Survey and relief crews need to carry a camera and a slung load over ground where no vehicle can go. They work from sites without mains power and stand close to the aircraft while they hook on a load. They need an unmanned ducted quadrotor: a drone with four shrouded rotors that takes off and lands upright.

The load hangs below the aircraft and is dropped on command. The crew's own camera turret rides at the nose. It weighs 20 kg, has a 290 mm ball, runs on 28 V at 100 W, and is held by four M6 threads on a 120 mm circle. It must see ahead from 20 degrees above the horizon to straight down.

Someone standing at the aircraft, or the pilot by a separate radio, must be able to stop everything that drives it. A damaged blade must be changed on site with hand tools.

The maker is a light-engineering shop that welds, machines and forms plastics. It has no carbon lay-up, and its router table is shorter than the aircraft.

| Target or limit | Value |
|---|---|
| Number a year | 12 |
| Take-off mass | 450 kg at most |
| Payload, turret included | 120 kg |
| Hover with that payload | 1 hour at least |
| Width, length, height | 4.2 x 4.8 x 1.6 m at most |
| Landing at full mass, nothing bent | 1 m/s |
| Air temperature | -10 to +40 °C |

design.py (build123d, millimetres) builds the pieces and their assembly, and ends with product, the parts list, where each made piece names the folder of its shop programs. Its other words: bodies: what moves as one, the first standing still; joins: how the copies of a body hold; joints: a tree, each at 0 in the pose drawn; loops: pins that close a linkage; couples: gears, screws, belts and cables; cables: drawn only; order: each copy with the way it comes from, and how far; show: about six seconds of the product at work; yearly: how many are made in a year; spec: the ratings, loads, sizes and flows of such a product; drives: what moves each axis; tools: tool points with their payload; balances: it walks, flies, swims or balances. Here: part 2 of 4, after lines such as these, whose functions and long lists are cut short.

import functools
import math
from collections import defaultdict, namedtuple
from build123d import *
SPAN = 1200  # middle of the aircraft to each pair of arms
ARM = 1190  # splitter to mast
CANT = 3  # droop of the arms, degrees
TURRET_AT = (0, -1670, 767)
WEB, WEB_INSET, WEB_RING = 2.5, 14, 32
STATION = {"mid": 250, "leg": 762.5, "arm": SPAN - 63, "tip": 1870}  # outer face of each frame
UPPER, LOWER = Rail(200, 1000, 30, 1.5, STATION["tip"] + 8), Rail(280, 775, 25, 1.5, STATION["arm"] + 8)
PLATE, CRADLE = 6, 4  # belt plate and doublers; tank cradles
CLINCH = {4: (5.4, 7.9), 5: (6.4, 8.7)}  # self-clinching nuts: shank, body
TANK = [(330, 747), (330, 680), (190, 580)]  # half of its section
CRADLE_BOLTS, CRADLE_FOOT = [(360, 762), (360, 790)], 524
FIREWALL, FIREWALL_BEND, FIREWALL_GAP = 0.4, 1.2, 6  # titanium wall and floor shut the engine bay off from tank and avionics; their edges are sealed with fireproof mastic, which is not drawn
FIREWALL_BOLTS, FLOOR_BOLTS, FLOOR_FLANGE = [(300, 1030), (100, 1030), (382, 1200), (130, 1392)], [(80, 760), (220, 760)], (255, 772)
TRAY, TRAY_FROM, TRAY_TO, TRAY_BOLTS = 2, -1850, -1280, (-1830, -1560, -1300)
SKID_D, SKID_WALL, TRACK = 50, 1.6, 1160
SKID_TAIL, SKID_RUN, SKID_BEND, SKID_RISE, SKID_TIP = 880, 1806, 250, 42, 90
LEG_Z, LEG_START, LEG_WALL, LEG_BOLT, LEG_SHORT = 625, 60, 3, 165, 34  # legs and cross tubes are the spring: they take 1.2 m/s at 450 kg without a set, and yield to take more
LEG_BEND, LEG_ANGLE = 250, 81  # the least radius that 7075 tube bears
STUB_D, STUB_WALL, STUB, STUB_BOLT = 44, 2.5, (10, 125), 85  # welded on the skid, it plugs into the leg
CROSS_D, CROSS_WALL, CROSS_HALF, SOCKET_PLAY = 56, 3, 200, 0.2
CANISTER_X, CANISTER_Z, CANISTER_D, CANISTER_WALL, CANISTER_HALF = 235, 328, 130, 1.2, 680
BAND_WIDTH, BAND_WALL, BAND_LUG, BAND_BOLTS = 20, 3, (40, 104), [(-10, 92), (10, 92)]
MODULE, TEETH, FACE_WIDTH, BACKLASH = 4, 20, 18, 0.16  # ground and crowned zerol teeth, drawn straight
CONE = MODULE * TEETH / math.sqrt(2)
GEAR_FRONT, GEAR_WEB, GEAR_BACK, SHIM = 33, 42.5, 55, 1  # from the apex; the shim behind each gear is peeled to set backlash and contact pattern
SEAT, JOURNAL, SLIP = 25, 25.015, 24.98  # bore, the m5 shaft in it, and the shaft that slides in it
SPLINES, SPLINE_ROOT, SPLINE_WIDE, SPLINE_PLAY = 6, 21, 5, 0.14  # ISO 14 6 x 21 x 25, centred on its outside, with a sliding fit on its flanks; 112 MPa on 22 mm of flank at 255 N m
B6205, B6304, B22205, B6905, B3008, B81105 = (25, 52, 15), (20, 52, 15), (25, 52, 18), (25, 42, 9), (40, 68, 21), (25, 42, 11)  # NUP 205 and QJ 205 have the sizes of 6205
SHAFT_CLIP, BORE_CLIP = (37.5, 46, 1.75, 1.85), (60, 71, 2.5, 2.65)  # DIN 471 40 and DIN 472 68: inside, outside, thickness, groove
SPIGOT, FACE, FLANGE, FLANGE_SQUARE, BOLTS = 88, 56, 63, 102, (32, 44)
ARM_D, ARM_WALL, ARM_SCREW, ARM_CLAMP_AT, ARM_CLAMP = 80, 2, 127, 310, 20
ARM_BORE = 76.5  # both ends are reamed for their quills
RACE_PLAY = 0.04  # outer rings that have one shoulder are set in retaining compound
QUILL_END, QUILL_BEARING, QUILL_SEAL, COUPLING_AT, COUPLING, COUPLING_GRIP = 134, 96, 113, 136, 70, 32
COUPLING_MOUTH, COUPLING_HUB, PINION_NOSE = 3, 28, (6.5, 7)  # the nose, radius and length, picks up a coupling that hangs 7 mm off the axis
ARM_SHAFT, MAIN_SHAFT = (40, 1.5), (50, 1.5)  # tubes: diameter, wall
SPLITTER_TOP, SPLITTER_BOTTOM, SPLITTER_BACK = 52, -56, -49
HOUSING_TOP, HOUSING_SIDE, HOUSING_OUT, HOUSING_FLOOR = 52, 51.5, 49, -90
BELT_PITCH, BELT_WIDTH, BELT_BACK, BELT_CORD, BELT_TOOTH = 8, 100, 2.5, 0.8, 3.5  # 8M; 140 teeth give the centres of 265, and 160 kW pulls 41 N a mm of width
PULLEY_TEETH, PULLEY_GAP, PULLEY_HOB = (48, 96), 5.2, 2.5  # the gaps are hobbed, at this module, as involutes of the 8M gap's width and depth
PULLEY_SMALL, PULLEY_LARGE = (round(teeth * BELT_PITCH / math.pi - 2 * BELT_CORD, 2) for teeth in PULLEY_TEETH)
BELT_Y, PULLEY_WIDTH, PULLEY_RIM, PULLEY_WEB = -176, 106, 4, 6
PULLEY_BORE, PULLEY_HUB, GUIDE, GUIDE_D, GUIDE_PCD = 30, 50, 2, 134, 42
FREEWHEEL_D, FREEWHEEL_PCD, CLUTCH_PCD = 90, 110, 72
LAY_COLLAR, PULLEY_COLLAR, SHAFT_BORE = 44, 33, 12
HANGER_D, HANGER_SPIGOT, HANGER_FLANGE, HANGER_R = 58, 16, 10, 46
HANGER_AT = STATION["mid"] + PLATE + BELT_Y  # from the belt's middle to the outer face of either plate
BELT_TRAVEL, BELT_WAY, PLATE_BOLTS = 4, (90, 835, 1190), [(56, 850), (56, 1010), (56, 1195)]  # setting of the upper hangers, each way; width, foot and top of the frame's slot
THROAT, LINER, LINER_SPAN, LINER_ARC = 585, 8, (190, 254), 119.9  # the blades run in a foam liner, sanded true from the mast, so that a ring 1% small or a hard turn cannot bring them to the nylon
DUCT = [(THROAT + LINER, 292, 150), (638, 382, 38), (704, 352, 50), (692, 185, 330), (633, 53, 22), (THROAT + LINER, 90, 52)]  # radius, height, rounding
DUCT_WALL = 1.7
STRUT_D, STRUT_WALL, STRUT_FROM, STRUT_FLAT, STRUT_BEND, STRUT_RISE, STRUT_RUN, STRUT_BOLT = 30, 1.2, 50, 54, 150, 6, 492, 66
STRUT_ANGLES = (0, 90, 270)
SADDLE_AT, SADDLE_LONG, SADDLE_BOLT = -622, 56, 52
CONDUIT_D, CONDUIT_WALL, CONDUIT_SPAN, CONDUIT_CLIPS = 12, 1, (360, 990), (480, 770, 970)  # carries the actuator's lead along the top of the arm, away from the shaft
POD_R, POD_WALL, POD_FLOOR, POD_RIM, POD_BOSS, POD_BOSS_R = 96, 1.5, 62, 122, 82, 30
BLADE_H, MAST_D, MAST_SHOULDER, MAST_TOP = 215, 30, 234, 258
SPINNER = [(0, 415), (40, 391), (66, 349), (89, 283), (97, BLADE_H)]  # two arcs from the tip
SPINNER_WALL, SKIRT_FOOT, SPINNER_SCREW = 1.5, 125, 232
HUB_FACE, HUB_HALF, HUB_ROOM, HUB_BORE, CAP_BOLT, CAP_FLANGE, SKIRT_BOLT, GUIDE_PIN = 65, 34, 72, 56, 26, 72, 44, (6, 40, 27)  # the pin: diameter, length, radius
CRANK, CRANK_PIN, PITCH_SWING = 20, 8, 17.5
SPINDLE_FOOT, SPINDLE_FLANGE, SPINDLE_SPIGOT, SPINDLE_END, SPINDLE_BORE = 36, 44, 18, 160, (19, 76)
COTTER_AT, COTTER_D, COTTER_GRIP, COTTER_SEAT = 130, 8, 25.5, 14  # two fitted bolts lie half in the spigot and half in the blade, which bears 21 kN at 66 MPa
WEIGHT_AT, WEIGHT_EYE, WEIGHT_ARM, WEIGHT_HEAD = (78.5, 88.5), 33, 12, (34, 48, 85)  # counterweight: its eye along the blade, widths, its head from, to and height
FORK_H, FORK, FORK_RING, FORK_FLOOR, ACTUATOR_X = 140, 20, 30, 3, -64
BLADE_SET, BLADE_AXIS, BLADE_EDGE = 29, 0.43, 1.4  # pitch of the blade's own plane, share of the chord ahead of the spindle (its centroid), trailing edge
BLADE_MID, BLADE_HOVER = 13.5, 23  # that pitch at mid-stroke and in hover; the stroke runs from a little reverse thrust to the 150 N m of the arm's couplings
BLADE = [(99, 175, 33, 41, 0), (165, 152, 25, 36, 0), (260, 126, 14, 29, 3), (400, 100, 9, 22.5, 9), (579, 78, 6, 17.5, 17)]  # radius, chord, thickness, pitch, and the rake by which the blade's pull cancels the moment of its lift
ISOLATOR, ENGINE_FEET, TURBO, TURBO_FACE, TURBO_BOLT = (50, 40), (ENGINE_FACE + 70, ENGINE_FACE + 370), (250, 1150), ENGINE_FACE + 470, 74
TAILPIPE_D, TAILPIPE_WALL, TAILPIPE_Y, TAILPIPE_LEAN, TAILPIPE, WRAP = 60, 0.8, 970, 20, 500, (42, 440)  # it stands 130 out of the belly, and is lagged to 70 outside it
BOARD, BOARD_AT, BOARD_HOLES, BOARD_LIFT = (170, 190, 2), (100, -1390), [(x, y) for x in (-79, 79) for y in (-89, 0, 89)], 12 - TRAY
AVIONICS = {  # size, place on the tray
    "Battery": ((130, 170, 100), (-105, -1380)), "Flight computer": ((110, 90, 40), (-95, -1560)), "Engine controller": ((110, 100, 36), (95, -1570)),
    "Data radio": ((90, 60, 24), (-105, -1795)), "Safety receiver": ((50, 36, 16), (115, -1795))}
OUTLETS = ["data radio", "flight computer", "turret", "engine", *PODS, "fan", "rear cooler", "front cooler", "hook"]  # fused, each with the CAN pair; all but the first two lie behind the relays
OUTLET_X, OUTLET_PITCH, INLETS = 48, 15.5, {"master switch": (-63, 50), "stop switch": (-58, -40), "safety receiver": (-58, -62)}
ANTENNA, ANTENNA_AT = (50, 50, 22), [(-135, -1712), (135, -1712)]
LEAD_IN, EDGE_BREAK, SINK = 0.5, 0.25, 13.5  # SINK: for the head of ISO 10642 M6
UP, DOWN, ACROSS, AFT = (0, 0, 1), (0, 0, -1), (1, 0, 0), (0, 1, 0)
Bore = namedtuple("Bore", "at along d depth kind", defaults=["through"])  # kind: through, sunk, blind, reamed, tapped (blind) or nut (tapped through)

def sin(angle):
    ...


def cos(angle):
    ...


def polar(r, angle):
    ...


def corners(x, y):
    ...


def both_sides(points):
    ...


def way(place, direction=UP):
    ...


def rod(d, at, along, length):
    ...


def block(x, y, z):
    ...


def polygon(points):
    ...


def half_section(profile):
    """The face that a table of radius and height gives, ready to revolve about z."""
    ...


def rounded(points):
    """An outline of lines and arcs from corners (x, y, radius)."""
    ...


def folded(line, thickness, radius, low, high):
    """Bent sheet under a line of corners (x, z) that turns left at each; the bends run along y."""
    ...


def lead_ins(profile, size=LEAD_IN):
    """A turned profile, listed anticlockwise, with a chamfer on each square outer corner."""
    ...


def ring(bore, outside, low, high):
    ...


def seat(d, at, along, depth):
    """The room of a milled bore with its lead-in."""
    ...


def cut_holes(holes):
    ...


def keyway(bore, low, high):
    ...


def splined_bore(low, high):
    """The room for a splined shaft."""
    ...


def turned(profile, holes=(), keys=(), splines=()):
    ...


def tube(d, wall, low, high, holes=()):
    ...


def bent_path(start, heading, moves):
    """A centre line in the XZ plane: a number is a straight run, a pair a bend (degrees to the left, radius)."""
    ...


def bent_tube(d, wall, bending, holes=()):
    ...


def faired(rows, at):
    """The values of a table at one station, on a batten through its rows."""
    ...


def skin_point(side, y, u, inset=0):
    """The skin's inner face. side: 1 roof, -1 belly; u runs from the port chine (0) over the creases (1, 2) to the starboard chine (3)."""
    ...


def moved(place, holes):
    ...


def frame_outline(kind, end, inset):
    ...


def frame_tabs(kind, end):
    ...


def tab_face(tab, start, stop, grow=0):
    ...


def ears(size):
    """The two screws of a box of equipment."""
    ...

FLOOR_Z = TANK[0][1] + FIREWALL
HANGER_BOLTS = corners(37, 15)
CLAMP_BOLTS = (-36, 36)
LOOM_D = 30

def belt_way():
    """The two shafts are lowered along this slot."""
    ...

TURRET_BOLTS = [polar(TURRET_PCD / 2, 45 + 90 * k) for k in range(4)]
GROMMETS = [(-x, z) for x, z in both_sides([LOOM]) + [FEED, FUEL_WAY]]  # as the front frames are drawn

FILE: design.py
def make_firewall():
    with BuildPart() as piece:
        with BuildSketch():
            add(frame_outline("mid", -1, FIREWALL_GAP))
            with Locations((0, FLOOR_Z / 2)):
                Rectangle(1200, FLOOR_Z, mode=Mode.SUBTRACT)
            add([belt_way(), *(tab_face(tab, -3, 40, 1.5) for tab in frame_tabs("mid", -1))], mode=Mode.SUBTRACT)
            for rail in (UPPER, LOWER):
                with Locations(both_sides([rail[:2]])):
                    Rectangle(rail.size + 1, rail.size + 1, mode=Mode.SUBTRACT)
            for points, d in ((both_sides(FIREWALL_BOLTS + FLOOR_BOLTS), 4.5), (both_sides(PLATE_BOLTS + CRADLE_BOLTS), 6.6), (GROMMETS, LOOM_D + 6)):
                with Locations(points):
                    Circle(d / 2, mode=Mode.SUBTRACT)
        extrude(amount=FIREWALL, dir=UP)
    return piece.part


FLOOR_ENDS = (WEB + 2 * FIREWALL - STATION["mid"], STATION["leg"] - WEB - FIREWALL)
FLOOR_LINE = [(FLOOR_ENDS[0], FLOOR_FLANGE[1]), (FLOOR_ENDS[0], FLOOR_Z), (FLOOR_ENDS[1], FLOOR_Z), (FLOOR_ENDS[1], FLOOR_FLANGE[1])]


def make_fire_floor():  # drawn with x aft
    first, last = FLOOR_ENDS[0] + 3, FLOOR_ENDS[1] - 3
    edge = [(y, min((skin_point(-1, y, k / 500) for k in range(500)), key=lambda p: abs(p.Z - FLOOR_Z)).X - FIREWALL_GAP) for y in (first, (first + last) / 2, last)]
    sides = [Edge.make_three_point_arc(*((y, s * x, FLOOR_Z) for y, x in edge)) for s in (1, -1)]
    with BuildPart() as piece:
        add(folded(FLOOR_LINE, FIREWALL, FIREWALL_BEND, -FLOOR_FLANGE[0], FLOOR_FLANGE[0]))
        extrude(Face(Wire(sides + [Edge.make_line(sides[0] @ k, sides[1] @ k) for k in (0, 1)])), FIREWALL, dir=DOWN)
        slot_way = block((STATION["mid"] - 0.5, STATION["mid"] + CRADLE + 0.5), (TANK[0][0], TANK[0][0] + 45), (700, 800))  # for the rear cradle
        add([slot_way, slot_way.mirror(Plane.XZ)], mode=Mode.SUBTRACT)
        cut_holes([Bore((y, x, z), (s, 0, 0), 4.5, 2) for y, s in zip(FLOOR_ENDS, (-1, 1)) for x, z in both_sides(FLOOR_BOLTS)])
    return piece.part


TRAY_UNITS = list(AVIONICS.values()) + [(ANTENNA, at) for at in ANTENNA_AT]
STANDOFF_D = 4.2
TRAY_NUTS = [Bore((x + dx, y, TRAY), DOWN, CLINCH[4][0], TRAY + 1) for size, (x, y) in TRAY_UNITS for dx, _ in ears(size)]
TRAY_POSTS = [Bore((BOARD_AT[0] + x, BOARD_AT[1] + y, TRAY), DOWN, STANDOFF_D, TRAY + 1) for x, y in BOARD_HOLES]


def make_avionics_tray():
    with BuildPart() as piece:
        with BuildSketch():
            with Locations((0, (TRAY_FROM + TRAY_TO) / 2)):
                RectangleRounded(2 * UPPER.x + UPPER.size, TRAY_TO - TRAY_FROM, 10)
            with Locations(both_sides([(UPPER.x, y) for y in TRAY_BOLTS])):
                Circle(2.75, mode=Mode.SUBTRACT)
            with Locations([(x, TURRET_AT[1] + y) for x, y in TURRET_BOLTS]):
                Circle(6, mode=Mode.SUBTRACT)
            with Locations(TURRET_AT[:2]):
                Circle(20, mode=Mode.SUBTRACT)
            with Locations(BOARD_AT, AVIONICS["Battery"][1]):
                RectangleRounded(110, 150, 15, mode=Mode.SUBTRACT)
            with Locations(AVIONICS["Flight computer"][1], AVIONICS["Engine controller"][1], (10, TRAY_FROM + 55)):
                RectangleRounded(80, 66, 15, mode=Mode.SUBTRACT)
            with Locations(both_sides([(130, TURRET_AT[1] + 20)])):
                RectangleRounded(100, 50, 15, mode=Mode.SUBTRACT)
        extrude(amount=TRAY)
        cut_holes(TRAY_NUTS + TRAY_POSTS)
    return piece.part


def outlet_at(name):
    return OUTLET_X, (OUTLETS.index(name) - (len(OUTLETS) - 1) / 2) * OUTLET_PITCH


def make_power_board():
    with BuildPart() as piece:
        with BuildSketch():
            Rectangle(*BOARD[:2])
            with Locations(BOARD_HOLES):
                Circle(1.6, mode=Mode.SUBTRACT)
        extrude(amount=BOARD[2])
    return piece.part


# ---------------------------------------------------------------- landing gear, canisters, tailpipe
LEG_DROP, LEG_CORNER = LEG_Z - SKID_D / 2, LEG_BEND * sin(LEG_ANGLE / 2) / cos(LEG_ANGLE / 2)
LEG_PATH = ((LEG_START, LEG_Z), 0, [TRACK / 2 - LEG_DROP * cos(LEG_ANGLE) / sin(LEG_ANGLE) - LEG_CORNER - LEG_START, (-LEG_ANGLE, LEG_BEND), LEG_DROP / sin(LEG_ANGLE) - LEG_CORNER - LEG_SHORT])
LEG_FOOT = Location(Plane((TRACK / 2, 0, SKID_D / 2), x_dir=AFT, z_dir=(-cos(LEG_ANGLE), 0, sin(LEG_ANGLE))))  # on the skid's axis, z up the leg
STUB_HOLES = [Bore((SKID_D / 2, 0, STUB_BOLT), (-1, 0, 0), 8.2, SKID_D + 1)]
STUB_MOUTH = [Bore((STUB_D / 2, 0, 0), (-1, 0, 0), SKID_D + 0.2, STUB_D + 1)]
LEG_HOLES = [Bore((LEG_BOLT, -SKID_D / 2, LEG_Z), AFT, 8.2, SKID_D + 1), *moved(LEG_FOOT, [Bore((0, 0, LEG_SHORT), UP, STUB_D + SOCKET_PLAY, STUB[1] - LEG_SHORT + 4, "reamed"), *STUB_HOLES])]
SKID_PATH = ((-SKID_TAIL, 0), 0, [SKID_RUN, (SKID_RISE, SKID_BEND), SKID_TIP])
SKID_PLUG = lead_ins([(0, -3), (19, -3), (19, -16), (SKID_D / 2 - SKID_WALL - 0.1, -16), (SKID_D / 2 - SKID_WALL - 0.1, 0), (SKID_D / 2, 0), (SKID_D / 2, 2), (20, 5), (0, 5)])
TAILPIPE_AT = Pos(TURBO[0], TAILPIPE_Y, TURBO[1]) * Rot(0, 180 - TAILPIPE_LEAN, 0) * Pos(0, 0, 45)
TAILPIPE_TUBE = lead_ins(ring(TAILPIPE_D - 2 * TAILPIPE_WALL, TAILPIPE_D, 0, TAILPIPE), EDGE_BREAK)
BAND_HOLES = [Bore((x, y, BAND_WIDTH), DOWN, 6, BAND_WIDTH + 1, "nut") for x, y in BAND_BOLTS]


def make_leg():
    return bent_tube(SKID_D, LEG_WALL, LEG_PATH, LEG_HOLES)


def make_skid_stub():
    return tube(STUB_D, STUB_WALL, *STUB, STUB_MOUTH + STUB_HOLES)


def make_skid():
    return bent_tube(SKID_D, SKID_WALL, SKID_PATH)


def make_skid_plug():
    return turned(SKID_PLUG)


def make_tailpipe():
    return turned(TAILPIPE_TUBE)


def make_canister():  # an empty shell, closed by its two caps
    return tube(CANISTER_D, CANISTER_WALL, -CANISTER_HALF, CANISTER_HALF)


def make_canister_cap():
    r, inside = CANISTER_D / 2, CANISTER_D / 2 - CANISTER_WALL - 0.15
    with BuildPart() as piece:
        with BuildSketch(Plane.XZ):
            with BuildLine():
                Polyline((52, -6), (inside - 2, -6), (inside - 2, -18), (inside, -18), (inside, 0), (r + 2, 0), (r + 2, 8), (58, 8), (58, -3), (54, -3))
                RadiusArc((54, -3), (0, 36), -57)
                Line((0, 36), (0, 34))
                RadiusArc((0, 34), (52, -6), 54)
            make_face()
        revolve(axis=Axis.Z)
    return piece.part


def band_outline():
    with BuildSketch() as outline:
        Circle(CANISTER_D / 2 + BAND_WALL)
        RectangleRounded(*BAND_LUG, 5, align=(Align.CENTER, Align.MIN))
        fillet(outline.vertices().filter_by(lambda v: 0 < v.Y < CANISTER_D / 2 + BAND_WALL), 10)
    return outline.sketch


def make_canister_band():
    with BuildPart() as piece:
        extrude(band_outline(), BAND_WIDTH)
        add(seat(CANISTER_D + 0.2, (0, 0, BAND_WIDTH), DOWN, BAND_WIDTH + 1), mode=Mode.SUBTRACT)
        cut_holes(BAND_HOLES)
    return piece.part


# ---------------------------------------------------------------- gearing: z runs out from the gears' apex
def on_cone(distance, height):
    """Radius and z of a point so far along the pitch cone and so high above it."""
    return round((distance + height) / math.sqrt(2), 3), round((distance - height) / math.sqrt(2), 3)


TOE_TIP = on_cone(CONE - FACE_WIDTH, MODULE * (1 - FACE_WIDTH / CONE))
GEAR = lead_ins([(SPLINE_ROOT / 2, GEAR_FRONT), (sum(TOE_TIP) - GEAR_FRONT, GEAR_FRONT), TOE_TIP, on_cone(CONE, MODULE), on_cone(CONE, -8), (29, GEAR_WEB), (17, GEAR_WEB),
                 (17, GEAR_BACK), (SPLINE_ROOT / 2, GEAR_BACK)])


def tooth_gap():
    """One flank of a gap on the back cone, from the root up; x across, y above the pitch cone."""
    base, flank = CONE * cos(20), []
    for k in range(6):
        roll = 0.6 * k / 5
        angle = (math.pi * MODULE + BACKLASH) / 4 / CONE + roll - math.atan(roll) - (math.tan(math.radians(20)) - math.radians(20))
        r = base * math.hypot(1, roll)
        flank.append((r * math.sin(angle), r * math.cos(angle) - CONE))
    return flank


def gap_edges(share):
    """Root, right flank and left flank at a share of the cone."""
    plane = Plane((share * CONE / math.sqrt(2), 0, share * CONE / math.sqrt(2)), x_dir=(0, -1, 0), z_dir=(1, 0, 1))
    right = [Vector(x, y) * share for x, y in tooth_gap()]
    left = [Vector(-p.X, p.Y) for p in right]
    arcs = [(left[0], (0, right[0].Y - right[0].X), right[0])] + [[side[k] for k in (0, 3, 5)] for side in (right, left)]
    return [plane * Edge.make_three_point_arc(*arc) for arc in arcs]


def gap_wire(share):
    root, right, left = gap_edges(share)
    return Wire([root, right, Edge.make_line(right @ 1, left @ 1), left])


def make_mitre_gear():
    gap = Solid.make_loft([gap_wire(1 - (FACE_WIDTH + 0.5) / CONE), gap_wire(1.02)], ruled=True)
    with BuildPart() as piece:
        revolve(half_section(GEAR), Axis.Z)
        add([gap.rotate(Axis.Z, 360 * (k + 0.5) / TEETH) for k in range(TEETH)], mode=Mode.SUBTRACT)
        add(splined_bore(GEAR_FRONT, GEAR_BACK), mode=Mode.SUBTRACT)
    return piece.part


BEARING_AT = GEAR_BACK + SHIM
BEARING_END = BEARING_AT + B6205[2]
PLUG_R, SPIGOT_R, RACE_R = ARM_BORE / 2 - 0.08, SPIGOT / 2 - 0.02, (B6205[1] + RACE_PLAY) / 2
O_RING, O_GROOVE = (85, 2), 2.8


def spigot(low, high):
    """A pilot with its O-ring groove."""
    z = (low + high) / 2 + 0.2
    return [(SPIGOT_R, low), (SPIGOT_R, z - O_GROOVE / 2), (O_RING[0] / 2, z - O_GROOVE / 2), (O_RING[0] / 2, z + O_GROOVE / 2), (SPIGOT_R, z + O_GROOVE / 2), (SPIGOT_R, high)]


QUILL_FOOT, COVER_FOOT = FACE - 7, HOUSING_TOP - 6
QUILL = lead_ins([(RACE_R, QUILL_FOOT), *spigot(QUILL_FOOT, FACE), (62, FACE), (62, FLANGE), (PLUG_R, FLANGE), (PLUG_R, 72), (28.5, 72), (28.5, 120), (PLUG_R, 120), (PLUG_R, QUILL_END),
                  (RACE_R, QUILL_END), (RACE_R, QUILL_BEARING), (23, QUILL_BEARING), (23, BEARING_END), (RACE_R, BEARING_END)])
QUILL_BOLTS = [Bore((x, y, FLANGE), DOWN, 6.6, FLANGE - FACE + 1) for x, y in corners(*BOLTS)]
QUILL_WELLS = [Bore((*polar(34.5, 30 * k), QUILL_FOOT), UP, 11, 10, "blind") for k in range(12)]
ARM_SCREW_ANGLES = (70, 110, 250, 290)
QUILL_THREADS = [Bore((*polar(PLUG_R, a), ARM_SCREW), (*polar(-1, a), 0), 6, 13, "nut") for a in ARM_SCREW_ANGLES]


def make_quill():
    with BuildPart() as piece:
        revolve(half_section(QUILL), Axis.Z)
        Box(FLANGE_SQUARE, FLANGE_SQUARE, 400, mode=Mode.INTERSECT)
        cut_holes(QUILL_BOLTS + QUILL_WELLS + QUILL_THREADS)
    return piece.part


PINION_FOOT, PINION_NECK, PINION_BORE, QUILL_LAND = GEAR_FRONT + 0.3, COUPLING_AT + COUPLING_HUB - 1, (5, 66), 32
PINION_END = PINION_NECK + PINION_NOSE[1]
PINION = lead_ins([(0, PINION_FOOT), (JOURNAL / 2, PINION_FOOT), (JOURNAL / 2, QUILL_BEARING + B6205[2]), (QUILL_LAND / 2, QUILL_BEARING + B6205[2]), (QUILL_LAND / 2, COUPLING_AT),
                   (SLIP / 2, COUPLING_AT), (SLIP / 2, PINION_NECK), (PINION_NOSE[0], PINION_END), (PINION_BORE[0], PINION_END), PINION_BORE, (0, PINION_BORE[1] - 1.8)])
PINION_HOLES = [Bore((0, 0, PINION_FOOT), UP, 8, 19, "tapped")]
PINION_SPLINES = [(PINION_FOOT, GEAR_BACK), (COUPLING_AT + COUPLING_MOUTH, PINION_END)]
BEARING_SPACER = lead_ins(ring(SEAT + 0.2, 31, BEARING_END, QUILL_BEARING))
MAST_SPACER = lead_ins(ring(SEAT + 0.2, 31, -GEAR_BACK, GEAR_FRONT))
WASHER = 5
END_WASHER = lead_ins(ring(8.5, 32, 0, WASHER))


def make_pinion_shaft():
    return turned(PINION, PINION_HOLES, splines=PINION_SPLINES)


def make_bearing_spacer():
    return turned(BEARING_SPACER)


def make_mast_spacer():
    return turned(MAST_SPACER)


def make_end_washer():
    return turned(END_WASHER)


# The splitter's input faces +y, its two outputs droop with the arms.
SPLITTER_INPUT = [Bore((x, FACE, z), (0, -1, 0), 6, 12, "tapped") for x, z in corners(*BOLTS[::-1])]
SPLITTER_PLUGS = [Bore((0, 20, SPLITTER_TOP), DOWN, 8, 11, "nut"), Bore((0, 20, SPLITTER_BOTTOM), UP, 8, 15, "nut")]  # filler and breather, drain
SPLITTER_PORTS = [Bore((26, 10, SPLITTER_TOP), DOWN, 8, 11, "nut"), Bore((26, 10, SPLITTER_BOTTOM), UP, 8, 15, "nut")]  # cooled oil in over the teeth, hot oil out
SPLITTER_DEPTH, SPLITTER_SEAT, SPLITTER_FLAT = 52, 8, (74, 48)  # the two rear edges are cut away between the flanges: width, distance from the axis


def splitter_side(side):
    """The output face, z pointing out of it."""
    return Rot(0, side * CANT, 0) * Location(Plane((side * FACE, 0, 0), x_dir=(0, side, 0), z_dir=(side, 0, 0)))


def splitter_threads(side):
    return [Bore((splitter_side(side) * Pos(x, y)).position, way(splitter_side(side), DOWN), 6, 12, "tapped") for x, y in corners(*BOLTS)]


def splitter_outline():
    half = [((FACE + z * sin(CANT)) / cos(CANT), z) for z in (SPLITTER_BOTTOM, SPLITTER_TOP)]
    return half + [(-x, z) for x, z in reversed(half)]


def make_splitter_housing():
    with BuildPart() as piece:
        extrude(polygon([(x, SPLITTER_BACK, z) for x, z in splitter_outline()]), FACE - SPLITTER_BACK, dir=(0, 1, 0))
        add(seat(SPIGOT, (0, FACE, 0), (0, -1, 0), SPLITTER_SEAT), mode=Mode.SUBTRACT)
        add(rod(SPIGOT - 1, (0, 0, 0), (0, 1, 0), FACE), mode=Mode.SUBTRACT)
        for side in (1, -1):
            add(splitter_side(side) * seat(SPIGOT, (0, 0, 0), DOWN, SPLITTER_DEPTH), mode=Mode.SUBTRACT)
            cut_holes(splitter_threads(side))
        wide, distance = SPLITTER_FLAT
        add([block((-wide / 2, wide / 2), (-90, -distance), (-60, 60)).rotate(Axis.X, angle) for angle in (45, -45)], mode=Mode.SUBTRACT)
        cut_holes(SPLITTER_INPUT + SPLITTER_PLUGS + SPLITTER_PORTS)
    return piece.part


# The arm meets the rotor housing from -x.
HOUSING_OUTLINE = [(-FACE, -HOUSING_SIDE, 3), (HOUSING_OUT, -HOUSING_SIDE, 24), (HOUSING_OUT, HOUSING_SIDE, 24), (-FACE, HOUSING_SIDE, 3)]
HOUSING_BOSS, HOUSING_DEPTH, HOUSING_FLANGE, HOUSING_R = 60, 30, 32, 47
HOUSING_BODY = [(-FACE, -HOUSING_SIDE, 3), (-38, -HOUSING_SIDE, 3), (-22, -HOUSING_R, 30), (HOUSING_R, -HOUSING_R, HOUSING_R - 0.5), (HOUSING_R, HOUSING_R, HOUSING_R - 0.5), (-22, HOUSING_R, 30),
                (-38, HOUSING_SIDE, 3), (-FACE, HOUSING_SIDE, 3)]  # under the flange
HOUSING_ROOM = [(SPIGOT / 2 + LEAD_IN, HOUSING_TOP), (SPIGOT / 2, HOUSING_TOP - LEAD_IN), (SPIGOT / 2, 45), (SPIGOT / 2 - 0.5, 45), (SPIGOT / 2 - 0.5, -47), (RACE_R + LEAD_IN, -47), (RACE_R, -47.5),
                (RACE_R, -BEARING_END - 0.5), (23, -BEARING_END - 0.5), (23, HOUSING_FLOOR + 8), (0, HOUSING_FLOOR + 8)]  # the lower bearing floats
HOUSING_INPUT = [Bore((-FACE, y, z), (1, 0, 0), 6, 12, "tapped") for y, z in corners(*BOLTS)]
HOUSING_THREADS = [Bore((x, y, HOUSING_TOP), DOWN, 6, 12, "tapped") for x, y in corners(*BOLTS)]
HOUSING_PLUGS = [Bore((0, HOUSING_SIDE, 39), (0, -1, 0), 8, 10, "nut"), Bore((0, 0, HOUSING_FLOOR), UP, 8, 9, "nut")]  # filler and breather, drain


def make_rotor_housing():
    with BuildPart() as piece:
        extrude(Face(rounded(HOUSING_BODY)), HOUSING_TOP, both=True)
        extrude(Pos(0, 0, HOUSING_FLANGE) * Face(rounded(HOUSING_OUTLINE)), HOUSING_TOP - HOUSING_FLANGE, dir=UP)
        add(rod(HOUSING_BOSS, (0, 0, HOUSING_FLOOR), UP, -HOUSING_FLOOR))
        revolve(half_section(HOUSING_ROOM + [(0, HOUSING_TOP)]), Axis.Z, mode=Mode.SUBTRACT)
        add(seat(SPIGOT, (-FACE, 0, 0), (1, 0, 0), HOUSING_DEPTH), mode=Mode.SUBTRACT)
        cut_holes(HOUSING_INPUT + HOUSING_THREADS + HOUSING_PLUGS)
    return piece.part


MAST_SEAL = (MAST_D, 42, 7)
COVER = lead_ins([(RACE_R, COVER_FOOT), *spigot(COVER_FOOT, HOUSING_TOP), (62, HOUSING_TOP), (74, 56), (POD_R - 3, POD_FLOOR - 3), (POD_R, POD_FLOOR), (POD_R, POD_RIM), (POD_R - POD_WALL, POD_RIM),
                  (POD_R - POD_WALL, POD_FLOOR), (POD_BOSS_R, POD_FLOOR), (POD_BOSS_R, POD_BOSS), (MAST_SEAL[1] / 2, POD_BOSS), (MAST_SEAL[1] / 2, POD_BOSS - MAST_SEAL[2]),
                  (18, POD_BOSS - MAST_SEAL[2]), (18, BEARING_END), (RACE_R, BEARING_END)])
ACTUATOR_BOLTS = [(ACTUATOR_X + 6, s * 30) for s in (1, -1)]
ACTUATOR_LEAD = (-76, -40)
COVER_HOLES = [Bore((x, y, POD_FLOOR), DOWN, 6.6, 11) for x, y in corners(*BOLTS)] + [Bore((*polar(STRUT_BOLT, a), POD_FLOOR), DOWN, 6, 11, "nut") for a in STRUT_ANGLES]
COVER_HOLES += [Bore((x, y, POD_FLOOR), DOWN, 5, 11, "nut") for x, y in ACTUATOR_BOLTS] + [Bore((*ACTUATOR_LEAD, POD_FLOOR), DOWN, 9, 7)]


def make_rotor_cover():
    with BuildPart() as piece:
        revolve(half_section(COVER), Axis.Z)
        notch = block((70, 110), (-STRUT_D / 2 - 0.2, STRUT_D / 2 + 0.2), (POD_FLOOR, POD_RIM + 1))
        add([notch.rotate(Axis.Z, a) for a in STRUT_ANGLES], mode=Mode.SUBTRACT)
        cut_holes(COVER_HOLES)
    return piece.part


MAST_FOOT, MAST_STEP, MAST_END, MAST_TAIL = 0.3 - BEARING_END, 0.3 - BEARING_AT, MAST_TOP - 0.3, (B6304[0] + 0.012) / 2
MAST = lead_ins([(0, MAST_FOOT), (MAST_TAIL, MAST_FOOT), (MAST_TAIL, MAST_STEP), (JOURNAL / 2, MAST_STEP), (JOURNAL / 2, BEARING_END), (MAST_D / 2, BEARING_END), (MAST_D / 2, MAST_SHOULDER),
                 (SLIP / 2, MAST_SHOULDER), (SLIP / 2, MAST_END), (0, MAST_END)])
MAST_HOLES = [Bore((0, 0, MAST_FOOT), UP, 8, 19, "tapped"), Bore((0, 0, MAST_END), DOWN, 8, 19, "tapped")]
MAST_SPLINES = [(MAST_STEP, GEAR_BACK), (MAST_SHOULDER, MAST_END)]  # the gear sits at the top of the long one to port, at its foot to starboard


def make_mast():
    return turned(MAST, MAST_HOLES, splines=MAST_SPLINES)


def make_arm_tube():
    return tube(ARM_D, ARM_WALL, FLANGE, ARM - FLANGE, ARM_SOCKETS + ARM_HOLES + ARM_WINDOWS)


ARM_SOCKETS = [Bore((0, 0, z), along, ARM_BORE, QUILL_END - FLANGE + 4, "reamed") for z, along in ((FLANGE, UP), (ARM - FLANGE, DOWN))]
ARM_HOLES = [Bore((*polar(ARM_D / 2, a), z), (*polar(-1, a), 0), 6.4, 4) for z in (ARM_SCREW, ARM - ARM_SCREW) for a in ARM_SCREW_ANGLES]
ARM_WINDOWS = [Bore((s * ARM_D / 2, 0, COUPLING_AT + 20), (-s, 0, 0), 24, 6) for s in (1, -1)]  # the root coupling is guided onto its spline, and inspected, through these
CONDUIT_Z = (ARM_D + CONDUIT_D) / 2
SHAFT_START = COUPLING_AT + COUPLING - COUPLING_GRIP
LAY_COUPLING = HANGER_AT + HANGER_FLANGE + 2  # from the belt's middle
LAY_END = LAY_COUPLING + COUPLING_HUB
MAIN_SPAN = {end: SPAN - end * BELT_Y - LAY_COUPLING + COUPLING_AT for end in (-1, 1)}  # as ARM, for the two main shafts


def make_arm_shaft():
    return tube(*ARM_SHAFT, SHAFT_START, ARM - SHAFT_START)


def make_main_shaft():
    return tube(*MAIN_SHAFT, SHAFT_START, MAIN_SPAN[-1] - SHAFT_START)


def make_rear_main_shaft():  # whirls at twice the running speed
    return tube(*MAIN_SHAFT, SHAFT_START, MAIN_SPAN[1] - SHAFT_START)


def make_conduit():
    return tube(CONDUIT_D, CONDUIT_WALL, *CONDUIT_SPAN)


def conduit_way(x):
    """The room under a piece that bridges the conduit."""
    half = CONDUIT_D / 2 + 0.15
    return [rod(2 * half, (x - 50, 0, CONDUIT_Z), ACROSS, 100), block((x - 50, x + 50), (-half, half), (0, CONDUIT_Z))]


def make_conduit_clip():
    with BuildPart() as piece:
        extrude(Plane.YZ * Face(rounded([(-16, 30, 0), (16, 30, 0), (16, 39, 1), (10, CONDUIT_Z + 11, 7), (-10, CONDUIT_Z + 11, 7), (-16, 39, 1)])), 8, both=True)
        add([rod(ARM_D + 0.2, (-10, 0, 0), ACROSS, 20), *conduit_way(0)], mode=Mode.SUBTRACT)
    return piece.part


# The clamp's foot stands on the arm frame at x = -FLANGE.
CLAMP_HALF, CLAMP_SLIT, CLAMP_SCREW = 46, 2, 54
CLAMP_OUTLINE = [(-FLANGE, -CLAMP_HALF, 2), (19, -CLAMP_HALF, 30), (45, -15, 9), (63, -15, 3), (63, 15, 3), (45, 15, 9), (19, CLAMP_HALF, 30), (-FLANGE, CLAMP_HALF, 2)]
CLAMP_THREADS = [Bore((-FLANGE, y, ARM_CLAMP / 2), (1, 0, 0), 8, 16, "tapped") for y in CLAMP_BOLTS]
CLAMP_HOLES = [Bore((CLAMP_SCREW, 15, ARM_CLAMP / 2), (0, -1, 0), 6.6, 15), Bore((CLAMP_SCREW, -15, ARM_CLAMP / 2), (0, 1, 0), 6, 15, "nut")]


def make_arm_clamp():
    with BuildPart() as piece:
        extrude(Face(rounded(CLAMP_OUTLINE)), ARM_CLAMP, dir=UP)
        add(seat(ARM_D + 0.05, (0, 0, ARM_CLAMP), DOWN, ARM_CLAMP + 1), mode=Mode.SUBTRACT)
        add(block((0, 70), (-CLAMP_SLIT / 2, CLAMP_SLIT / 2), (-1, ARM_CLAMP + 1)), mode=Mode.SUBTRACT)
        cut_holes(CLAMP_THREADS + CLAMP_HOLES)
    return piece.part

# ---------------------------------------------------------------- belt drive: z runs aft from the belt's middle
FREEWHEEL, FREEWHEEL_BORE = (-45, 17), 40
ABUTMENT, SHOULDER = 31, HANGER_AT - HANGER_SPIGOT  # what may touch a 25 mm bearing's inner ring, and where it does
SEAT_R, FREEWHEEL_R, PULLEY_R, PULLEY_END = JOURNAL / 2, FREEWHEEL_BORE / 2 + 0.015, PULLEY_BORE / 2 + 0.025, PULLEY_WIDTH / 2


def clip_groove(r, z):
    """For the DIN 471 ring under a face at z."""
    return [(r, z - SHAFT_CLIP[3]), (SHAFT_CLIP[0] / 2, z - SHAFT_CLIP[3]), (SHAFT_CLIP[0] / 2, z), (r, z)]


def driven_end(way):
    """From a bearing's shoulder out over its journal and the spline."""
    return [(r, way * z) for r, z in ((SEAT_R, SHOULDER), (SEAT_R, LAY_COUPLING - 4), (SLIP / 2, LAY_COUPLING), (SLIP / 2, LAY_END), (SHAFT_BORE / 2, LAY_END))][::way]


LAY_SHAFT = lead_ins([*driven_end(-1), (ABUTMENT / 2, -SHOULDER), (ABUTMENT / 2, 3 - SHOULDER), (FREEWHEEL_R, FREEWHEEL[0] - 7), *clip_groove(FREEWHEEL_R, FREEWHEEL[0]), (FREEWHEEL_R, FREEWHEEL[1]),
                      (LAY_COLLAR / 2, FREEWHEEL[1]), (LAY_COLLAR / 2, FREEWHEEL[1] + 5), (ABUTMENT / 2, FREEWHEEL[1] + 20), (ABUTMENT / 2, SHOULDER), *driven_end(1)])
LAY_KEYS, LAY_SPLINES = [(sum(FREEWHEEL) / 2, FREEWHEEL_BORE)], [(-LAY_END, -LAY_COUPLING - COUPLING_MOUTH), (LAY_COUPLING + COUPLING_MOUTH, LAY_END)]
PULLEY_SHAFT = lead_ins([(SHAFT_BORE / 2, -SHOULDER - B22205[2]), (SEAT_R, -SHOULDER - B22205[2]), (SEAT_R, -SHOULDER), (PULLEY_R, -SHOULDER), (PULLEY_R, PULLEY_END), (PULLEY_COLLAR / 2, PULLEY_END),
                         (PULLEY_COLLAR / 2, SHOULDER), *driven_end(1)])
PULLEY_KEYS = [(0, PULLEY_BORE)]
HANGER_SHOULDER = B22205[2] - HANGER_SPIGOT
HANGER = lead_ins([(RACE_R, -HANGER_SPIGOT), (HANGER_D / 2, -HANGER_SPIGOT), (HANGER_D / 2, 0), (HANGER_R, 0), (HANGER_R, HANGER_FLANGE), (23, HANGER_FLANGE), (23, HANGER_SHOULDER), (RACE_R, HANGER_SHOULDER)])
HANGER_HOLES = [Bore((x, y, HANGER_FLANGE), DOWN, 6.6, HANGER_FLANGE + 1) for x, y in HANGER_BOLTS]
SMALL_RIM, MAIN_RIM = (round(d / 2 - BELT_TOOTH - PULLEY_RIM) for d in (PULLEY_SMALL, PULLEY_LARGE))
MAIN_WEB, CLUTCH_PILOT = (-PULLEY_WEB / 2, PULLEY_WEB / 2), (36, 4)
MAIN_PULLEY = lead_ins([(FREEWHEEL_D / 2 + 0.025, MAIN_WEB[0]), (MAIN_RIM, MAIN_WEB[0]), (MAIN_RIM, -PULLEY_END), (PULLEY_LARGE / 2, -PULLEY_END), (PULLEY_LARGE / 2, PULLEY_END),
                        (MAIN_RIM, PULLEY_END), (MAIN_RIM, MAIN_WEB[1]), (FREEWHEEL_D / 2 + 0.025, MAIN_WEB[1])])
ENGINE_PULLEY = lead_ins(ring(PULLEY_BORE, PULLEY_SMALL, -PULLEY_END, PULLEY_END))
MAIN_PULLEY_BOLTS = [Bore((*polar(FREEWHEEL_PCD / 2, 60 * k), MAIN_WEB[0]), UP, 8.4, PULLEY_WEB + 1) for k in range(6)]
MAIN_PULLEY_WINDOWS = [Bore((*polar(86, 30 + 60 * k), MAIN_WEB[0]), UP, 40, PULLEY_WEB + 1) for k in range(6)]
GUIDE_SCREWS = [polar(GUIDE_PCD / 2, 60 + 120 * k) for k in range(3)]
GUIDE_THREADS = {way: [Bore((x, y, way * PULLEY_END), (0, 0, -way), 4, 9, "tapped") for x, y in GUIDE_SCREWS] for way in (-1, 1)}


def pulley_gaps(teeth):
    """The gaps for the belt's teeth, with involute flanks of 20 degrees."""
    rim, base = teeth * BELT_PITCH / math.tau - BELT_CORD, teeth * PULLEY_HOB / 2 * cos(20)
    unrolled = lambda r: math.degrees(math.tan(math.acos(min(base / r, 1))) - math.acos(min(base / r, 1)))
    half = lambda r: math.degrees(PULLEY_GAP / 2 / rim) + unrolled(r) - unrolled(rim)
    right, left = ([(*polar(r, s * half(r)), -PULLEY_END - 1) for r in (rim - BELT_TOOTH, rim - BELT_TOOTH / 2, rim + 0.3)] for s in (1, -1))
    outline = Wire([Edge.make_three_point_arc(*right), Edge.make_line(right[2], left[2]), Edge.make_three_point_arc(*left), Edge.make_line(left[0], right[0])])
    gap = Solid.extrude(Face(outline), (0, 0, PULLEY_WIDTH + 2))
    return [gap.rotate(Axis.Z, 360 * (k + 0.5) / teeth) for k in range(teeth)]


def make_lay_shaft():
    return turned(LAY_SHAFT, keys=LAY_KEYS, splines=LAY_SPLINES)


def make_pulley_shaft():
    return turned(PULLEY_SHAFT, keys=PULLEY_KEYS, splines=LAY_SPLINES[1:])


def make_hanger():
    return turned(HANGER, HANGER_HOLES)


def make_main_pulley():
    with BuildPart() as piece:
        revolve(half_section(MAIN_PULLEY), Axis.Z)
        cut_holes(MAIN_PULLEY_BOLTS + MAIN_PULLEY_WINDOWS)
        add(pulley_gaps(PULLEY_TEETH[1]), mode=Mode.SUBTRACT)
    return piece.part


def make_engine_pulley():
    with BuildPart() as piece:
        revolve(half_section(ENGINE_PULLEY), Axis.Z)
        for low, high in ((-PULLEY_END, MAIN_WEB[0]), (MAIN_WEB[1], PULLEY_END)):
            revolve(half_section(ring(PULLEY_HUB, 2 * SMALL_RIM, low, high)), Axis.Z, mode=Mode.SUBTRACT)
        cut_holes(GUIDE_THREADS[-1] + GUIDE_THREADS[1])
        add([keyway(PULLEY_BORE, -PULLEY_END, PULLEY_END), *pulley_gaps(PULLEY_TEETH[0])], mode=Mode.SUBTRACT)
    return piece.part


def make_belt_guide():  # comes off, so that the slack belt slides on from the side
    with BuildPart() as piece:
        with BuildSketch():
            Circle(GUIDE_D / 2)
            Circle(PULLEY_COLLAR / 2 + 0.15, mode=Mode.SUBTRACT)
            with Locations(GUIDE_SCREWS):
                Circle(2.25, mode=Mode.SUBTRACT)
            with PolarLocations(40, 6):
                Circle(12, mode=Mode.SUBTRACT)
        extrude(amount=GUIDE)
    return piece.part


# ---------------------------------------------------------------- rotor head
FORK_TOP = FORK_H + FORK
FORK_FOOT, FORK_BORE, FORK_R = FORK_TOP - FORK_RING, B3008[1] - 0.01, B3008[1] / 2 + 5
RACE_FOOT, RACE_TOP = FORK_FOOT + FORK_FLOOR, FORK_FOOT + FORK_FLOOR + B3008[2]
SLIDER_FOOT = RACE_FOOT - 6
SLIDER_R = B3008[0] / 2 + 0.005
SLIDER = lead_ins([(MAST_D / 2 + 0.03, SLIDER_FOOT), (SLIDER_R, SLIDER_FOOT), *clip_groove(SLIDER_R, RACE_FOOT), (SLIDER_R, RACE_TOP), (23, RACE_TOP), (23, RACE_TOP + 5), (18.5, RACE_TOP + 5), (18.5, BLADE_H - 10), (33, BLADE_H - 10),
                   (33, BLADE_H - CRANK_PIN / 2 - 0.03), (20, BLADE_H - CRANK_PIN / 2 - 0.03), (20, BLADE_H + CRANK_PIN / 2 + 0.03), (33, BLADE_H + CRANK_PIN / 2 + 0.03), (33, BLADE_H + 10), (MAST_D / 2 + 0.03, BLADE_H + 10)])
SLIDER_HOLES = [Bore((GUIDE_PIN[2], 0, BLADE_H + 10), DOWN, GUIDE_PIN[0] + 0.1, 21)]  # the hub's pin takes the slider round
FORK_HOLES = [Bore((ACTUATOR_X, 0, FORK_TOP), DOWN, 6.4, FORK + 1)]


def make_pitch_slider():
    return turned(SLIDER, SLIDER_HOLES)


def fork_outline():
    with BuildSketch() as outline:
        Circle(FORK_R)
        with Locations((ACTUATOR_X / 2, 0)):
            SlotCenterToCenter(-ACTUATOR_X, 22)
        fillet(outline.vertices().filter_by(lambda v: ACTUATOR_X + 1 < v.X < -1), 15)
    return outline.sketch


def make_pitch_fork():
    with BuildPart() as piece:
        extrude(Pos(0, 0, FORK_H) * fork_outline(), FORK)
        add(rod(2 * FORK_R, (0, 0, FORK_FOOT), UP, FORK_H - FORK_FOOT))
        add(seat(FORK_BORE, (0, 0, FORK_TOP), DOWN, FORK_RING - FORK_FLOOR), mode=Mode.SUBTRACT)
        add(rod(BORE_CLIP[1], (0, 0, RACE_TOP), UP, BORE_CLIP[3]), mode=Mode.SUBTRACT)
        add(rod(B3008[1] - 6, (0, 0, FORK_FOOT), UP, FORK_RING), mode=Mode.SUBTRACT)
        cut_holes(FORK_HOLES)
    return piece.part


BLADE_ANGLES = (0, 120, 240)
HUB_FOOT, HUB_TOP, HUB_BOSS, HUB_WINDOW, HUB_WINDOW_FOOT = BLADE_H - HUB_HALF, BLADE_H + HUB_HALF, 44, 50, 23
HUB_BORE_FOOT = HUB_ROOM / 2 - 4  # each blade's bore opens well into the slider's room
HUB_OUTLINE = [(*tuple(Vector(x, y).rotate(Axis.Z, a))[:2], r) for a in BLADE_ANGLES for x, y, r in ((HUB_FACE, -HUB_HALF, 2), (HUB_FACE, HUB_HALF, 2), (*polar(HUB_HALF / sin(60), 60), 60))]
HUB_THREADS = [Bore((*polar(SKIRT_BOLT, a + 60), HUB_FOOT), UP, 4, 9, "tapped") for a in BLADE_ANGLES]
HUB_BALANCE = [Bore((*polar(SKIRT_BOLT - 2, a + 60), HUB_TOP), DOWN, 6, 12, "tapped") for a in BLADE_ANGLES]  # for screws and washers that trim the balance
HUB_PIN = [Bore((GUIDE_PIN[2], 0, HUB_TOP), DOWN, GUIDE_PIN[0] - 0.02, HUB_TOP - MAST_SHOULDER, "reamed")]


def blade_seat(angle):
    """On the blade's axis at the mast; z runs out along the blade, y up."""
    return Rot(0, 0, angle) * Location(Plane((0, 0, BLADE_H), x_dir=(0, 1, 0), z_dir=(1, 0, 0)))


def cap_threads(angle):
    return [Bore((blade_seat(angle) * Pos(x, y, HUB_FACE)).position, way(blade_seat(angle), DOWN), 6, 15, "tapped") for x, y in corners(CAP_BOLT, CAP_BOLT)]


def make_hub():
    with BuildPart() as piece:
        extrude(Pos(0, 0, HUB_FOOT) * Face(rounded(HUB_OUTLINE)), 2 * HUB_HALF, dir=UP)
        add(rod(HUB_BOSS, (0, 0, HUB_TOP), UP, MAST_TOP - HUB_TOP))
        add(seat(HUB_ROOM, (0, 0, HUB_FOOT), UP, MAST_SHOULDER - HUB_FOOT), mode=Mode.SUBTRACT)
        add([seat(SPLINE_ROOT, (0, 0, MAST_SHOULDER), UP, 30), *splined_bore(MAST_SHOULDER, MAST_TOP)], mode=Mode.SUBTRACT)
        for angle in BLADE_ANGLES:
            add(blade_seat(angle) * seat(HUB_BORE, (0, 0, HUB_FACE), DOWN, HUB_FACE - HUB_BORE_FOOT), mode=Mode.SUBTRACT)
            add(blade_seat(angle) * rod(HUB_WINDOW, (0, 0, HUB_WINDOW_FOOT), UP, 20), mode=Mode.SUBTRACT)
            cut_holes(cap_threads(angle))
        cut_holes(HUB_THREADS + HUB_BALANCE + HUB_PIN)
    return piece.part


# The thrust bearing lies between the two ball bearings, which stand 24.5 mm apart.
THRUST_AT = SPINDLE_FLANGE + B6905[2] + SHIM
CAP_FOOT, CAP_WALL, CAP_SEAT = SPINDLE_FLANGE + 0.5, THRUST_AT + B81105[2], THRUST_AT + B81105[2] + 3.5
CAP_TOP, CAP_PILOT, CAP_RACE, CAP_R = CAP_SEAT + B6905[2], HUB_BORE / 2 - 0.07, (B6905[1] + RACE_PLAY) / 2, 24.5
CAP = lead_ins([(CAP_RACE, CAP_FOOT), (CAP_R, CAP_FOOT), (CAP_R, HUB_FACE - 7), (CAP_PILOT, HUB_FACE - 7), (CAP_PILOT, HUB_FACE), (45, HUB_FACE), (45, CAP_FLANGE), (CAP_R, CAP_FLANGE), (CAP_R, CAP_TOP),
                (CAP_RACE, CAP_TOP), (CAP_RACE, CAP_SEAT), (16, CAP_SEAT), (16, CAP_WALL), (CAP_RACE, CAP_WALL)])
CAP_HOLES = [Bore((x, y, CAP_FLANGE), DOWN, 6.6, CAP_FLANGE - HUB_FACE + 1, "sunk") for x, y in corners(CAP_BOLT, CAP_BOLT)]
SPIGOT_FIT, SPINDLE_EYE, SPINDLE_DISC = SPINDLE_SPIGOT / 2 - 0.015, 7, 17
SPINDLE = lead_ins([(0, SPINDLE_BORE[1]), (SPINDLE_BORE[0] / 2, SPINDLE_BORE[1]), (SPINDLE_BORE[0] / 2, SPINDLE_FOOT), (CRANK + SPINDLE_EYE, SPINDLE_FOOT), (CRANK + SPINDLE_EYE, SPINDLE_FLANGE - 0.5),
                    (15, SPINDLE_FLANGE - 0.5), (15, SPINDLE_FLANGE), (SEAT_R, SPINDLE_FLANGE), (SEAT_R, WEIGHT_AT[1]), (SPIGOT_FIT + 0.5, BLADE[0][0] - 4.5), (SPIGOT_FIT, BLADE[0][0] - 0.5),
                    (SPIGOT_FIT, SPINDLE_END), (0, SPINDLE_END)])  # a cone, and no shoulder, leads into the spigot
CRANK_AT = {1: polar(CRANK, -BLADE_MID), -1: polar(CRANK, 180 + BLADE_MID)}  # one hole for each hand of blade
SPINDLE_HOLES = [Bore((*at, SPINDLE_FOOT), UP, CRANK_PIN, SPINDLE_FLANGE - SPINDLE_FOOT + 1, "reamed") for at in CRANK_AT.values()]
WEIGHT_HOLES = [Bore((WEIGHT_EYE / 2, 0, sum(WEIGHT_AT) / 2), (-1, 0, 0), 5, WEIGHT_EYE + 1, "reamed")]
COTTERS = (-SPINDLE_SPIGOT / 2, SPINDLE_SPIGOT / 2)
WEIGHT_BORE = SEAT + 0.04


def make_blade_cap():
    with BuildPart() as piece:
        revolve(half_section(CAP), Axis.Z)
        Box(2 * HUB_HALF, 2 * HUB_HALF, 400, mode=Mode.INTERSECT)
        cut_holes(CAP_HOLES)
    return piece.part


def crank_outline():
    """The flange is cut back to its two cranks."""
    x, y = CRANK + SPINDLE_EYE + 1, CRANK_AT[1][1]
    half = [(x, y - SPINDLE_EYE, 3), (x, y + SPINDLE_EYE - 1, 3), (9, SPINDLE_DISC - 1, 12)]
    return rounded([(9, -SPINDLE_DISC + 1, 12)] + half + [(-a, b, r) for a, b, r in reversed(half)] + [(-9, -SPINDLE_DISC + 1, 12)])


def make_blade_spindle():
    with BuildPart() as piece:
        revolve(half_section(SPINDLE), Axis.Z)
        extrude(Face(crank_outline()), SPINDLE_END, dir=UP, mode=Mode.INTERSECT)
        add([rod(COTTER_D, (x, -SEAT, COTTER_AT), AFT, 2 * SEAT) for x in COTTERS], mode=Mode.SUBTRACT)
        cut_holes(SPINDLE_HOLES + WEIGHT_HOLES)
    return piece.part


def weight_side():
    """The counterweight reaches up from the spindle and back over the hub."""
    (inner, outer), (foot, neck, high) = WEIGHT_AT, WEIGHT_HEAD
    return Plane.YZ * rounded([(-WEIGHT_EYE / 2 - 1, inner, 0), (47, inner, 9), (58, foot, 2), (high, foot, 2), (high, neck + 2, 8), (64, inner - 2, 20), (42, outer, 20), (-WEIGHT_EYE / 2 - 1, outer, 0)])


def weight_front():
    with BuildSketch() as outline:
        Circle(WEIGHT_EYE / 2)
        Rectangle(WEIGHT_ARM, WEIGHT_HEAD[2] + 1, align=(Align.CENTER, Align.MIN))
        fillet(outline.vertices().filter_by(lambda v: 0 < v.Y < WEIGHT_EYE), 9)
    return outline.sketch


def make_counterweight():  # square to the blade, it cancels most of the moment, up to 42 N m, with which the blade twists itself flat
    with BuildPart() as piece:
        extrude(Pos(0, 0, WEIGHT_HEAD[1]) * weight_front(), WEIGHT_AT[1] - WEIGHT_HEAD[1])
        add(block((-WEIGHT_EYE / 2, WEIGHT_EYE / 2), (0, WEIGHT_HEAD[2]), WEIGHT_HEAD[:2]))
        extrude(Face(weight_side()), WEIGHT_EYE, both=True, mode=Mode.INTERSECT)
        add(seat(WEIGHT_BORE, (0, 0, WEIGHT_AT[1]), DOWN, 20), mode=Mode.SUBTRACT)
        cut_holes(WEIGHT_HOLES)
    return piece.part


def blade_point(hand, radius, t):
    """The blade along x, its own plane level. t: -1 trailing edge below, 0 leading edge, 1 trailing edge above; hand 1 turns anticlockwise seen from above."""
    chord, thick, pitch, rake = faired(BLADE, radius)
    x = t * t
    half = 5 * thick * (0.2969 * abs(t) - 0.126 * x - 0.3516 * x**2 + 0.2843 * x**3 - 0.1036 * x**4) + BLADE_EDGE / 2 * x
    ahead, above = (BLADE_AXIS - x) * chord, math.copysign(half, t) + 0.1 * chord * (x * (1 - x) - BLADE_AXIS * (1 - BLADE_AXIS))
    twist = pitch - BLADE_SET
    return Vector(radius, hand * (ahead * cos(twist) - above * sin(twist) + rake * sin(BLADE_HOVER)), ahead * sin(twist) + above * cos(twist) + rake * cos(BLADE_HOVER))


BLADE_SOCKET = Bore((BLADE[0][0], 0, 0), (1, 0, 0), SPINDLE_SPIGOT, SPINDLE_END - BLADE[0][0] + 1, "blind")
BLADE_COTTERS = [Bore((COTTER_AT, y, -18), UP, COTTER_D, 36, "reamed") for y in COTTERS]


def blade(hand):
    sections = []
    for k in range(11):
        points = [blade_point(hand, BLADE[0][0] + (BLADE[-1][0] - BLADE[0][0]) * k / 10, i / 12 - 1) for i in range(25)]
        sections.append(Wire([Edge.make_spline(points, parameters=list(range(25))), Edge.make_line(points[-1], points[0])]))
    with BuildPart() as piece:
        add(Solid.make_loft(sections))
        cut_holes([BLADE_SOCKET] + BLADE_COTTERS)
        add([rod(COTTER_SEAT, (COTTER_AT, y, s * COTTER_GRIP / 2), (0, 0, s), 10) for y in COTTERS for s in (1, -1)], mode=Mode.SUBTRACT)
    return piece.part


def make_left_blade():
    return blade(1)


def make_right_blade():
    return blade(-1)


SPINNER_SCREWS = [((*polar(SPINNER[-1][0] - 0.8, a + 60), SPINNER_SCREW), Vector(polar(1, a + 60))) for a in BLADE_ANGLES]


def spinner_room(inset):
    points = [(r - inset * k, 0, h - inset * (1 - k)) for (r, h), k in zip(SPINNER, (0, 0.5, 0.8, 1, 1))]
    foot = (0, 0, BLADE_H)
    return Face(Wire([Edge.make_three_point_arc(*points[:3]), Edge.make_three_point_arc(*points[2:]), Edge.make_line(points[-1], foot), Edge.make_line(foot, points[0])]))


def spindle_ways():
    return [blade_seat(a) * rod(SEAT + 3, (0, 0, 80), UP, 30) for a in BLADE_ANGLES]


def make_spinner():
    with BuildPart() as piece:
        revolve(spinner_room(0), Axis.Z)
        revolve(spinner_room(SPINNER_WALL * 1.2), Axis.Z, mode=Mode.SUBTRACT)
        add(spindle_ways(), mode=Mode.SUBTRACT)
        add([rod(8, Vector(at), n, 3) for at, n in SPINNER_SCREWS], mode=Mode.SUBTRACT)
        cut_holes([Bore(at, -n, 3.9, 4) for at, n in SPINNER_SCREWS])
    return piece.part


def make_spinner_skirt():
    r = SPINNER[-1][0]
    inside = r - SPINNER_WALL
    with BuildPart() as piece:
        revolve(half_section([(FORK_R + 0.5, HUB_FOOT - 2), (inside, HUB_FOOT - 2), (inside, SKIRT_FOOT), (r, SKIRT_FOOT), (r, BLADE_H), (inside, BLADE_H), (inside, HUB_FOOT), (FORK_R + 0.5, HUB_FOOT)]), Axis.Z)
        lug = Solid.revolve(half_section([(r - 12, HUB_FOOT), (r - 1, HUB_FOOT), (r - 1, BLADE_H), (r - 2.2, BLADE_H), (r - 3.3, SPINNER_SCREW + 7), (r - 12, SPINNER_SCREW + 7)]), 9, Axis.Z)
        add([lug.rotate(Axis.Z, a + 55.5) for a in BLADE_ANGLES])
        add(spindle_ways(), mode=Mode.SUBTRACT)
        window = Solid.revolve(half_section(ring(-2 * ACTUATOR_X - 20, -2 * ACTUATOR_X + 20, HUB_FOOT - 3, HUB_FOOT + 1)), 64, Axis.Z)  # reaches the fork's screw
        fork_way = Solid.extrude(Pos(0, 0, HUB_FOOT - 3) * Face(fork_outline().wire().offset_2d(0.3)), (0, 0, 4))  # the skirt comes off a finished head
        add([cut.rotate(Axis.Z, a + turn) for a in BLADE_ANGLES for cut, turn in ((window, 28), (fork_way, 180))], mode=Mode.SUBTRACT)
        cut_holes([Bore(at, -n, 2.7, 14) for at, n in SPINNER_SCREWS] + [Bore(h.at, DOWN, 4.5, 3) for h in HUB_THREADS])
    return piece.part


# ---------------------------------------------------------------- duct
STRUT_PATH = ((STRUT_FROM, POD_FLOOR + STRUT_D / 2), 0, [STRUT_FLAT, (STRUT_RISE, STRUT_BEND), STRUT_RUN])
SHOE_D, SHOE = 52, 2
STRUT_HOLES = [Bore((STRUT_BOLT, 0, POD_FLOOR + STRUT_D), DOWN, 6.6, STRUT_D + 1)]
INSERT_R, INSERT_HALF, INSERT_BORE = STRUT_D / 2 - STRUT_WALL - 0.15, STRUT_BOLT - STRUT_FROM, 16
INSERT = lead_ins(ring(INSERT_BORE, 2 * INSERT_R, -INSERT_HALF, INSERT_HALF))
INSERT_HOLES = [Bore((0, INSERT_R, 0), (0, -1, 0), 7, STRUT_D)]


def make_strut():
    return bent_tube(STRUT_D, STRUT_WALL, STRUT_PATH, STRUT_HOLES)


def make_strut_insert():  # keeps the screw from crushing the tube
    return turned(INSERT, INSERT_HOLES)


def duct_holes():
    path = bent_path(*STRUT_PATH)
    return [Bore((path @ 1 - (path % 1) * 25).rotate(Axis.Z, a), (path % 1).rotate(Axis.Z, a), STRUT_D + 0.2, 26) for a in STRUT_ANGLES]


def duct_section(grow=0):
    outline = rounded(DUCT)
    return Plane.XZ * Face(outline.offset_2d(grow) if grow else outline)


def make_duct():
    with BuildPart() as piece:
        revolve(duct_section(), Axis.Z)
        revolve(duct_section(-DUCT_WALL), Axis.Z, mode=Mode.SUBTRACT)
        cut_holes(duct_holes())
    return piece.part


def make_duct_liner():  # one third of the ring
    return Solid.revolve(half_section(ring(2 * THROAT, 2 * (THROAT + LINER), *LINER_SPAN)), LINER_ARC, Axis.Z)


def make_strut_shoe():  # spreads the strut's load over the duct's wall
    path = bent_path(*STRUT_PATH)
    with BuildPart() as piece:
        add(rod(SHOE_D, path @ 1 - (path % 1) * 25, path % 1, 30))
        add(Solid.revolve(duct_section(SHOE), 12, Axis.Z).rotate(Axis.Z, -6), mode=Mode.INTERSECT)
        add(rod(STRUT_D + 4, path @ 1 - (path % 1) * 25, path % 1, 30))
        add(Solid.revolve(duct_section(0.2), 14, Axis.Z).rotate(Axis.Z, -7), mode=Mode.SUBTRACT)
        add(rod(STRUT_D + 0.3, path @ 1 - (path % 1) * 30, path % 1, 40), mode=Mode.SUBTRACT)
    return piece.part


def half_collar(way_up):
    """Half a collar round the arm, with its two ears."""
    with BuildPart() as piece:
        with BuildSketch(Plane.YZ.offset(SADDLE_AT)):
            Circle(ARM_D / 2 + 5)
            RectangleRounded(2 * SADDLE_BOLT + 16, 18, 3)
            Circle(ARM_D / 2, mode=Mode.SUBTRACT)
            with Locations((0, way_up * 50.5)):
                Rectangle(200, 100, mode=Mode.INTERSECT)
        extrude(amount=SADDLE_LONG / 2, both=True)
        cut_holes([Bore((SADDLE_AT, s * SADDLE_BOLT, 10), DOWN, 5.5, 20) for s in (1, -1)])
    return piece.part


def make_duct_saddle():
    with BuildPart() as piece:
        with BuildSketch(Plane.XY.offset(25)):
            with Locations((SADDLE_AT, 0)):
                RectangleRounded(SADDLE_LONG - 4, 60, 14)
        extrude(amount=52)
        add(rod(ARM_D + 2, (SADDLE_AT - 50, 0, 0), (1, 0, 0), 100), mode=Mode.SUBTRACT)
        add(Solid.revolve(duct_section(0.1), 20, Axis.Z).rotate(Axis.Z, 170), mode=Mode.SUBTRACT)
        add(half_collar(1))
        add(conduit_way(SADDLE_AT), mode=Mode.SUBTRACT)
    return piece.part


def make_saddle_strap():
    return half_collar(-1)
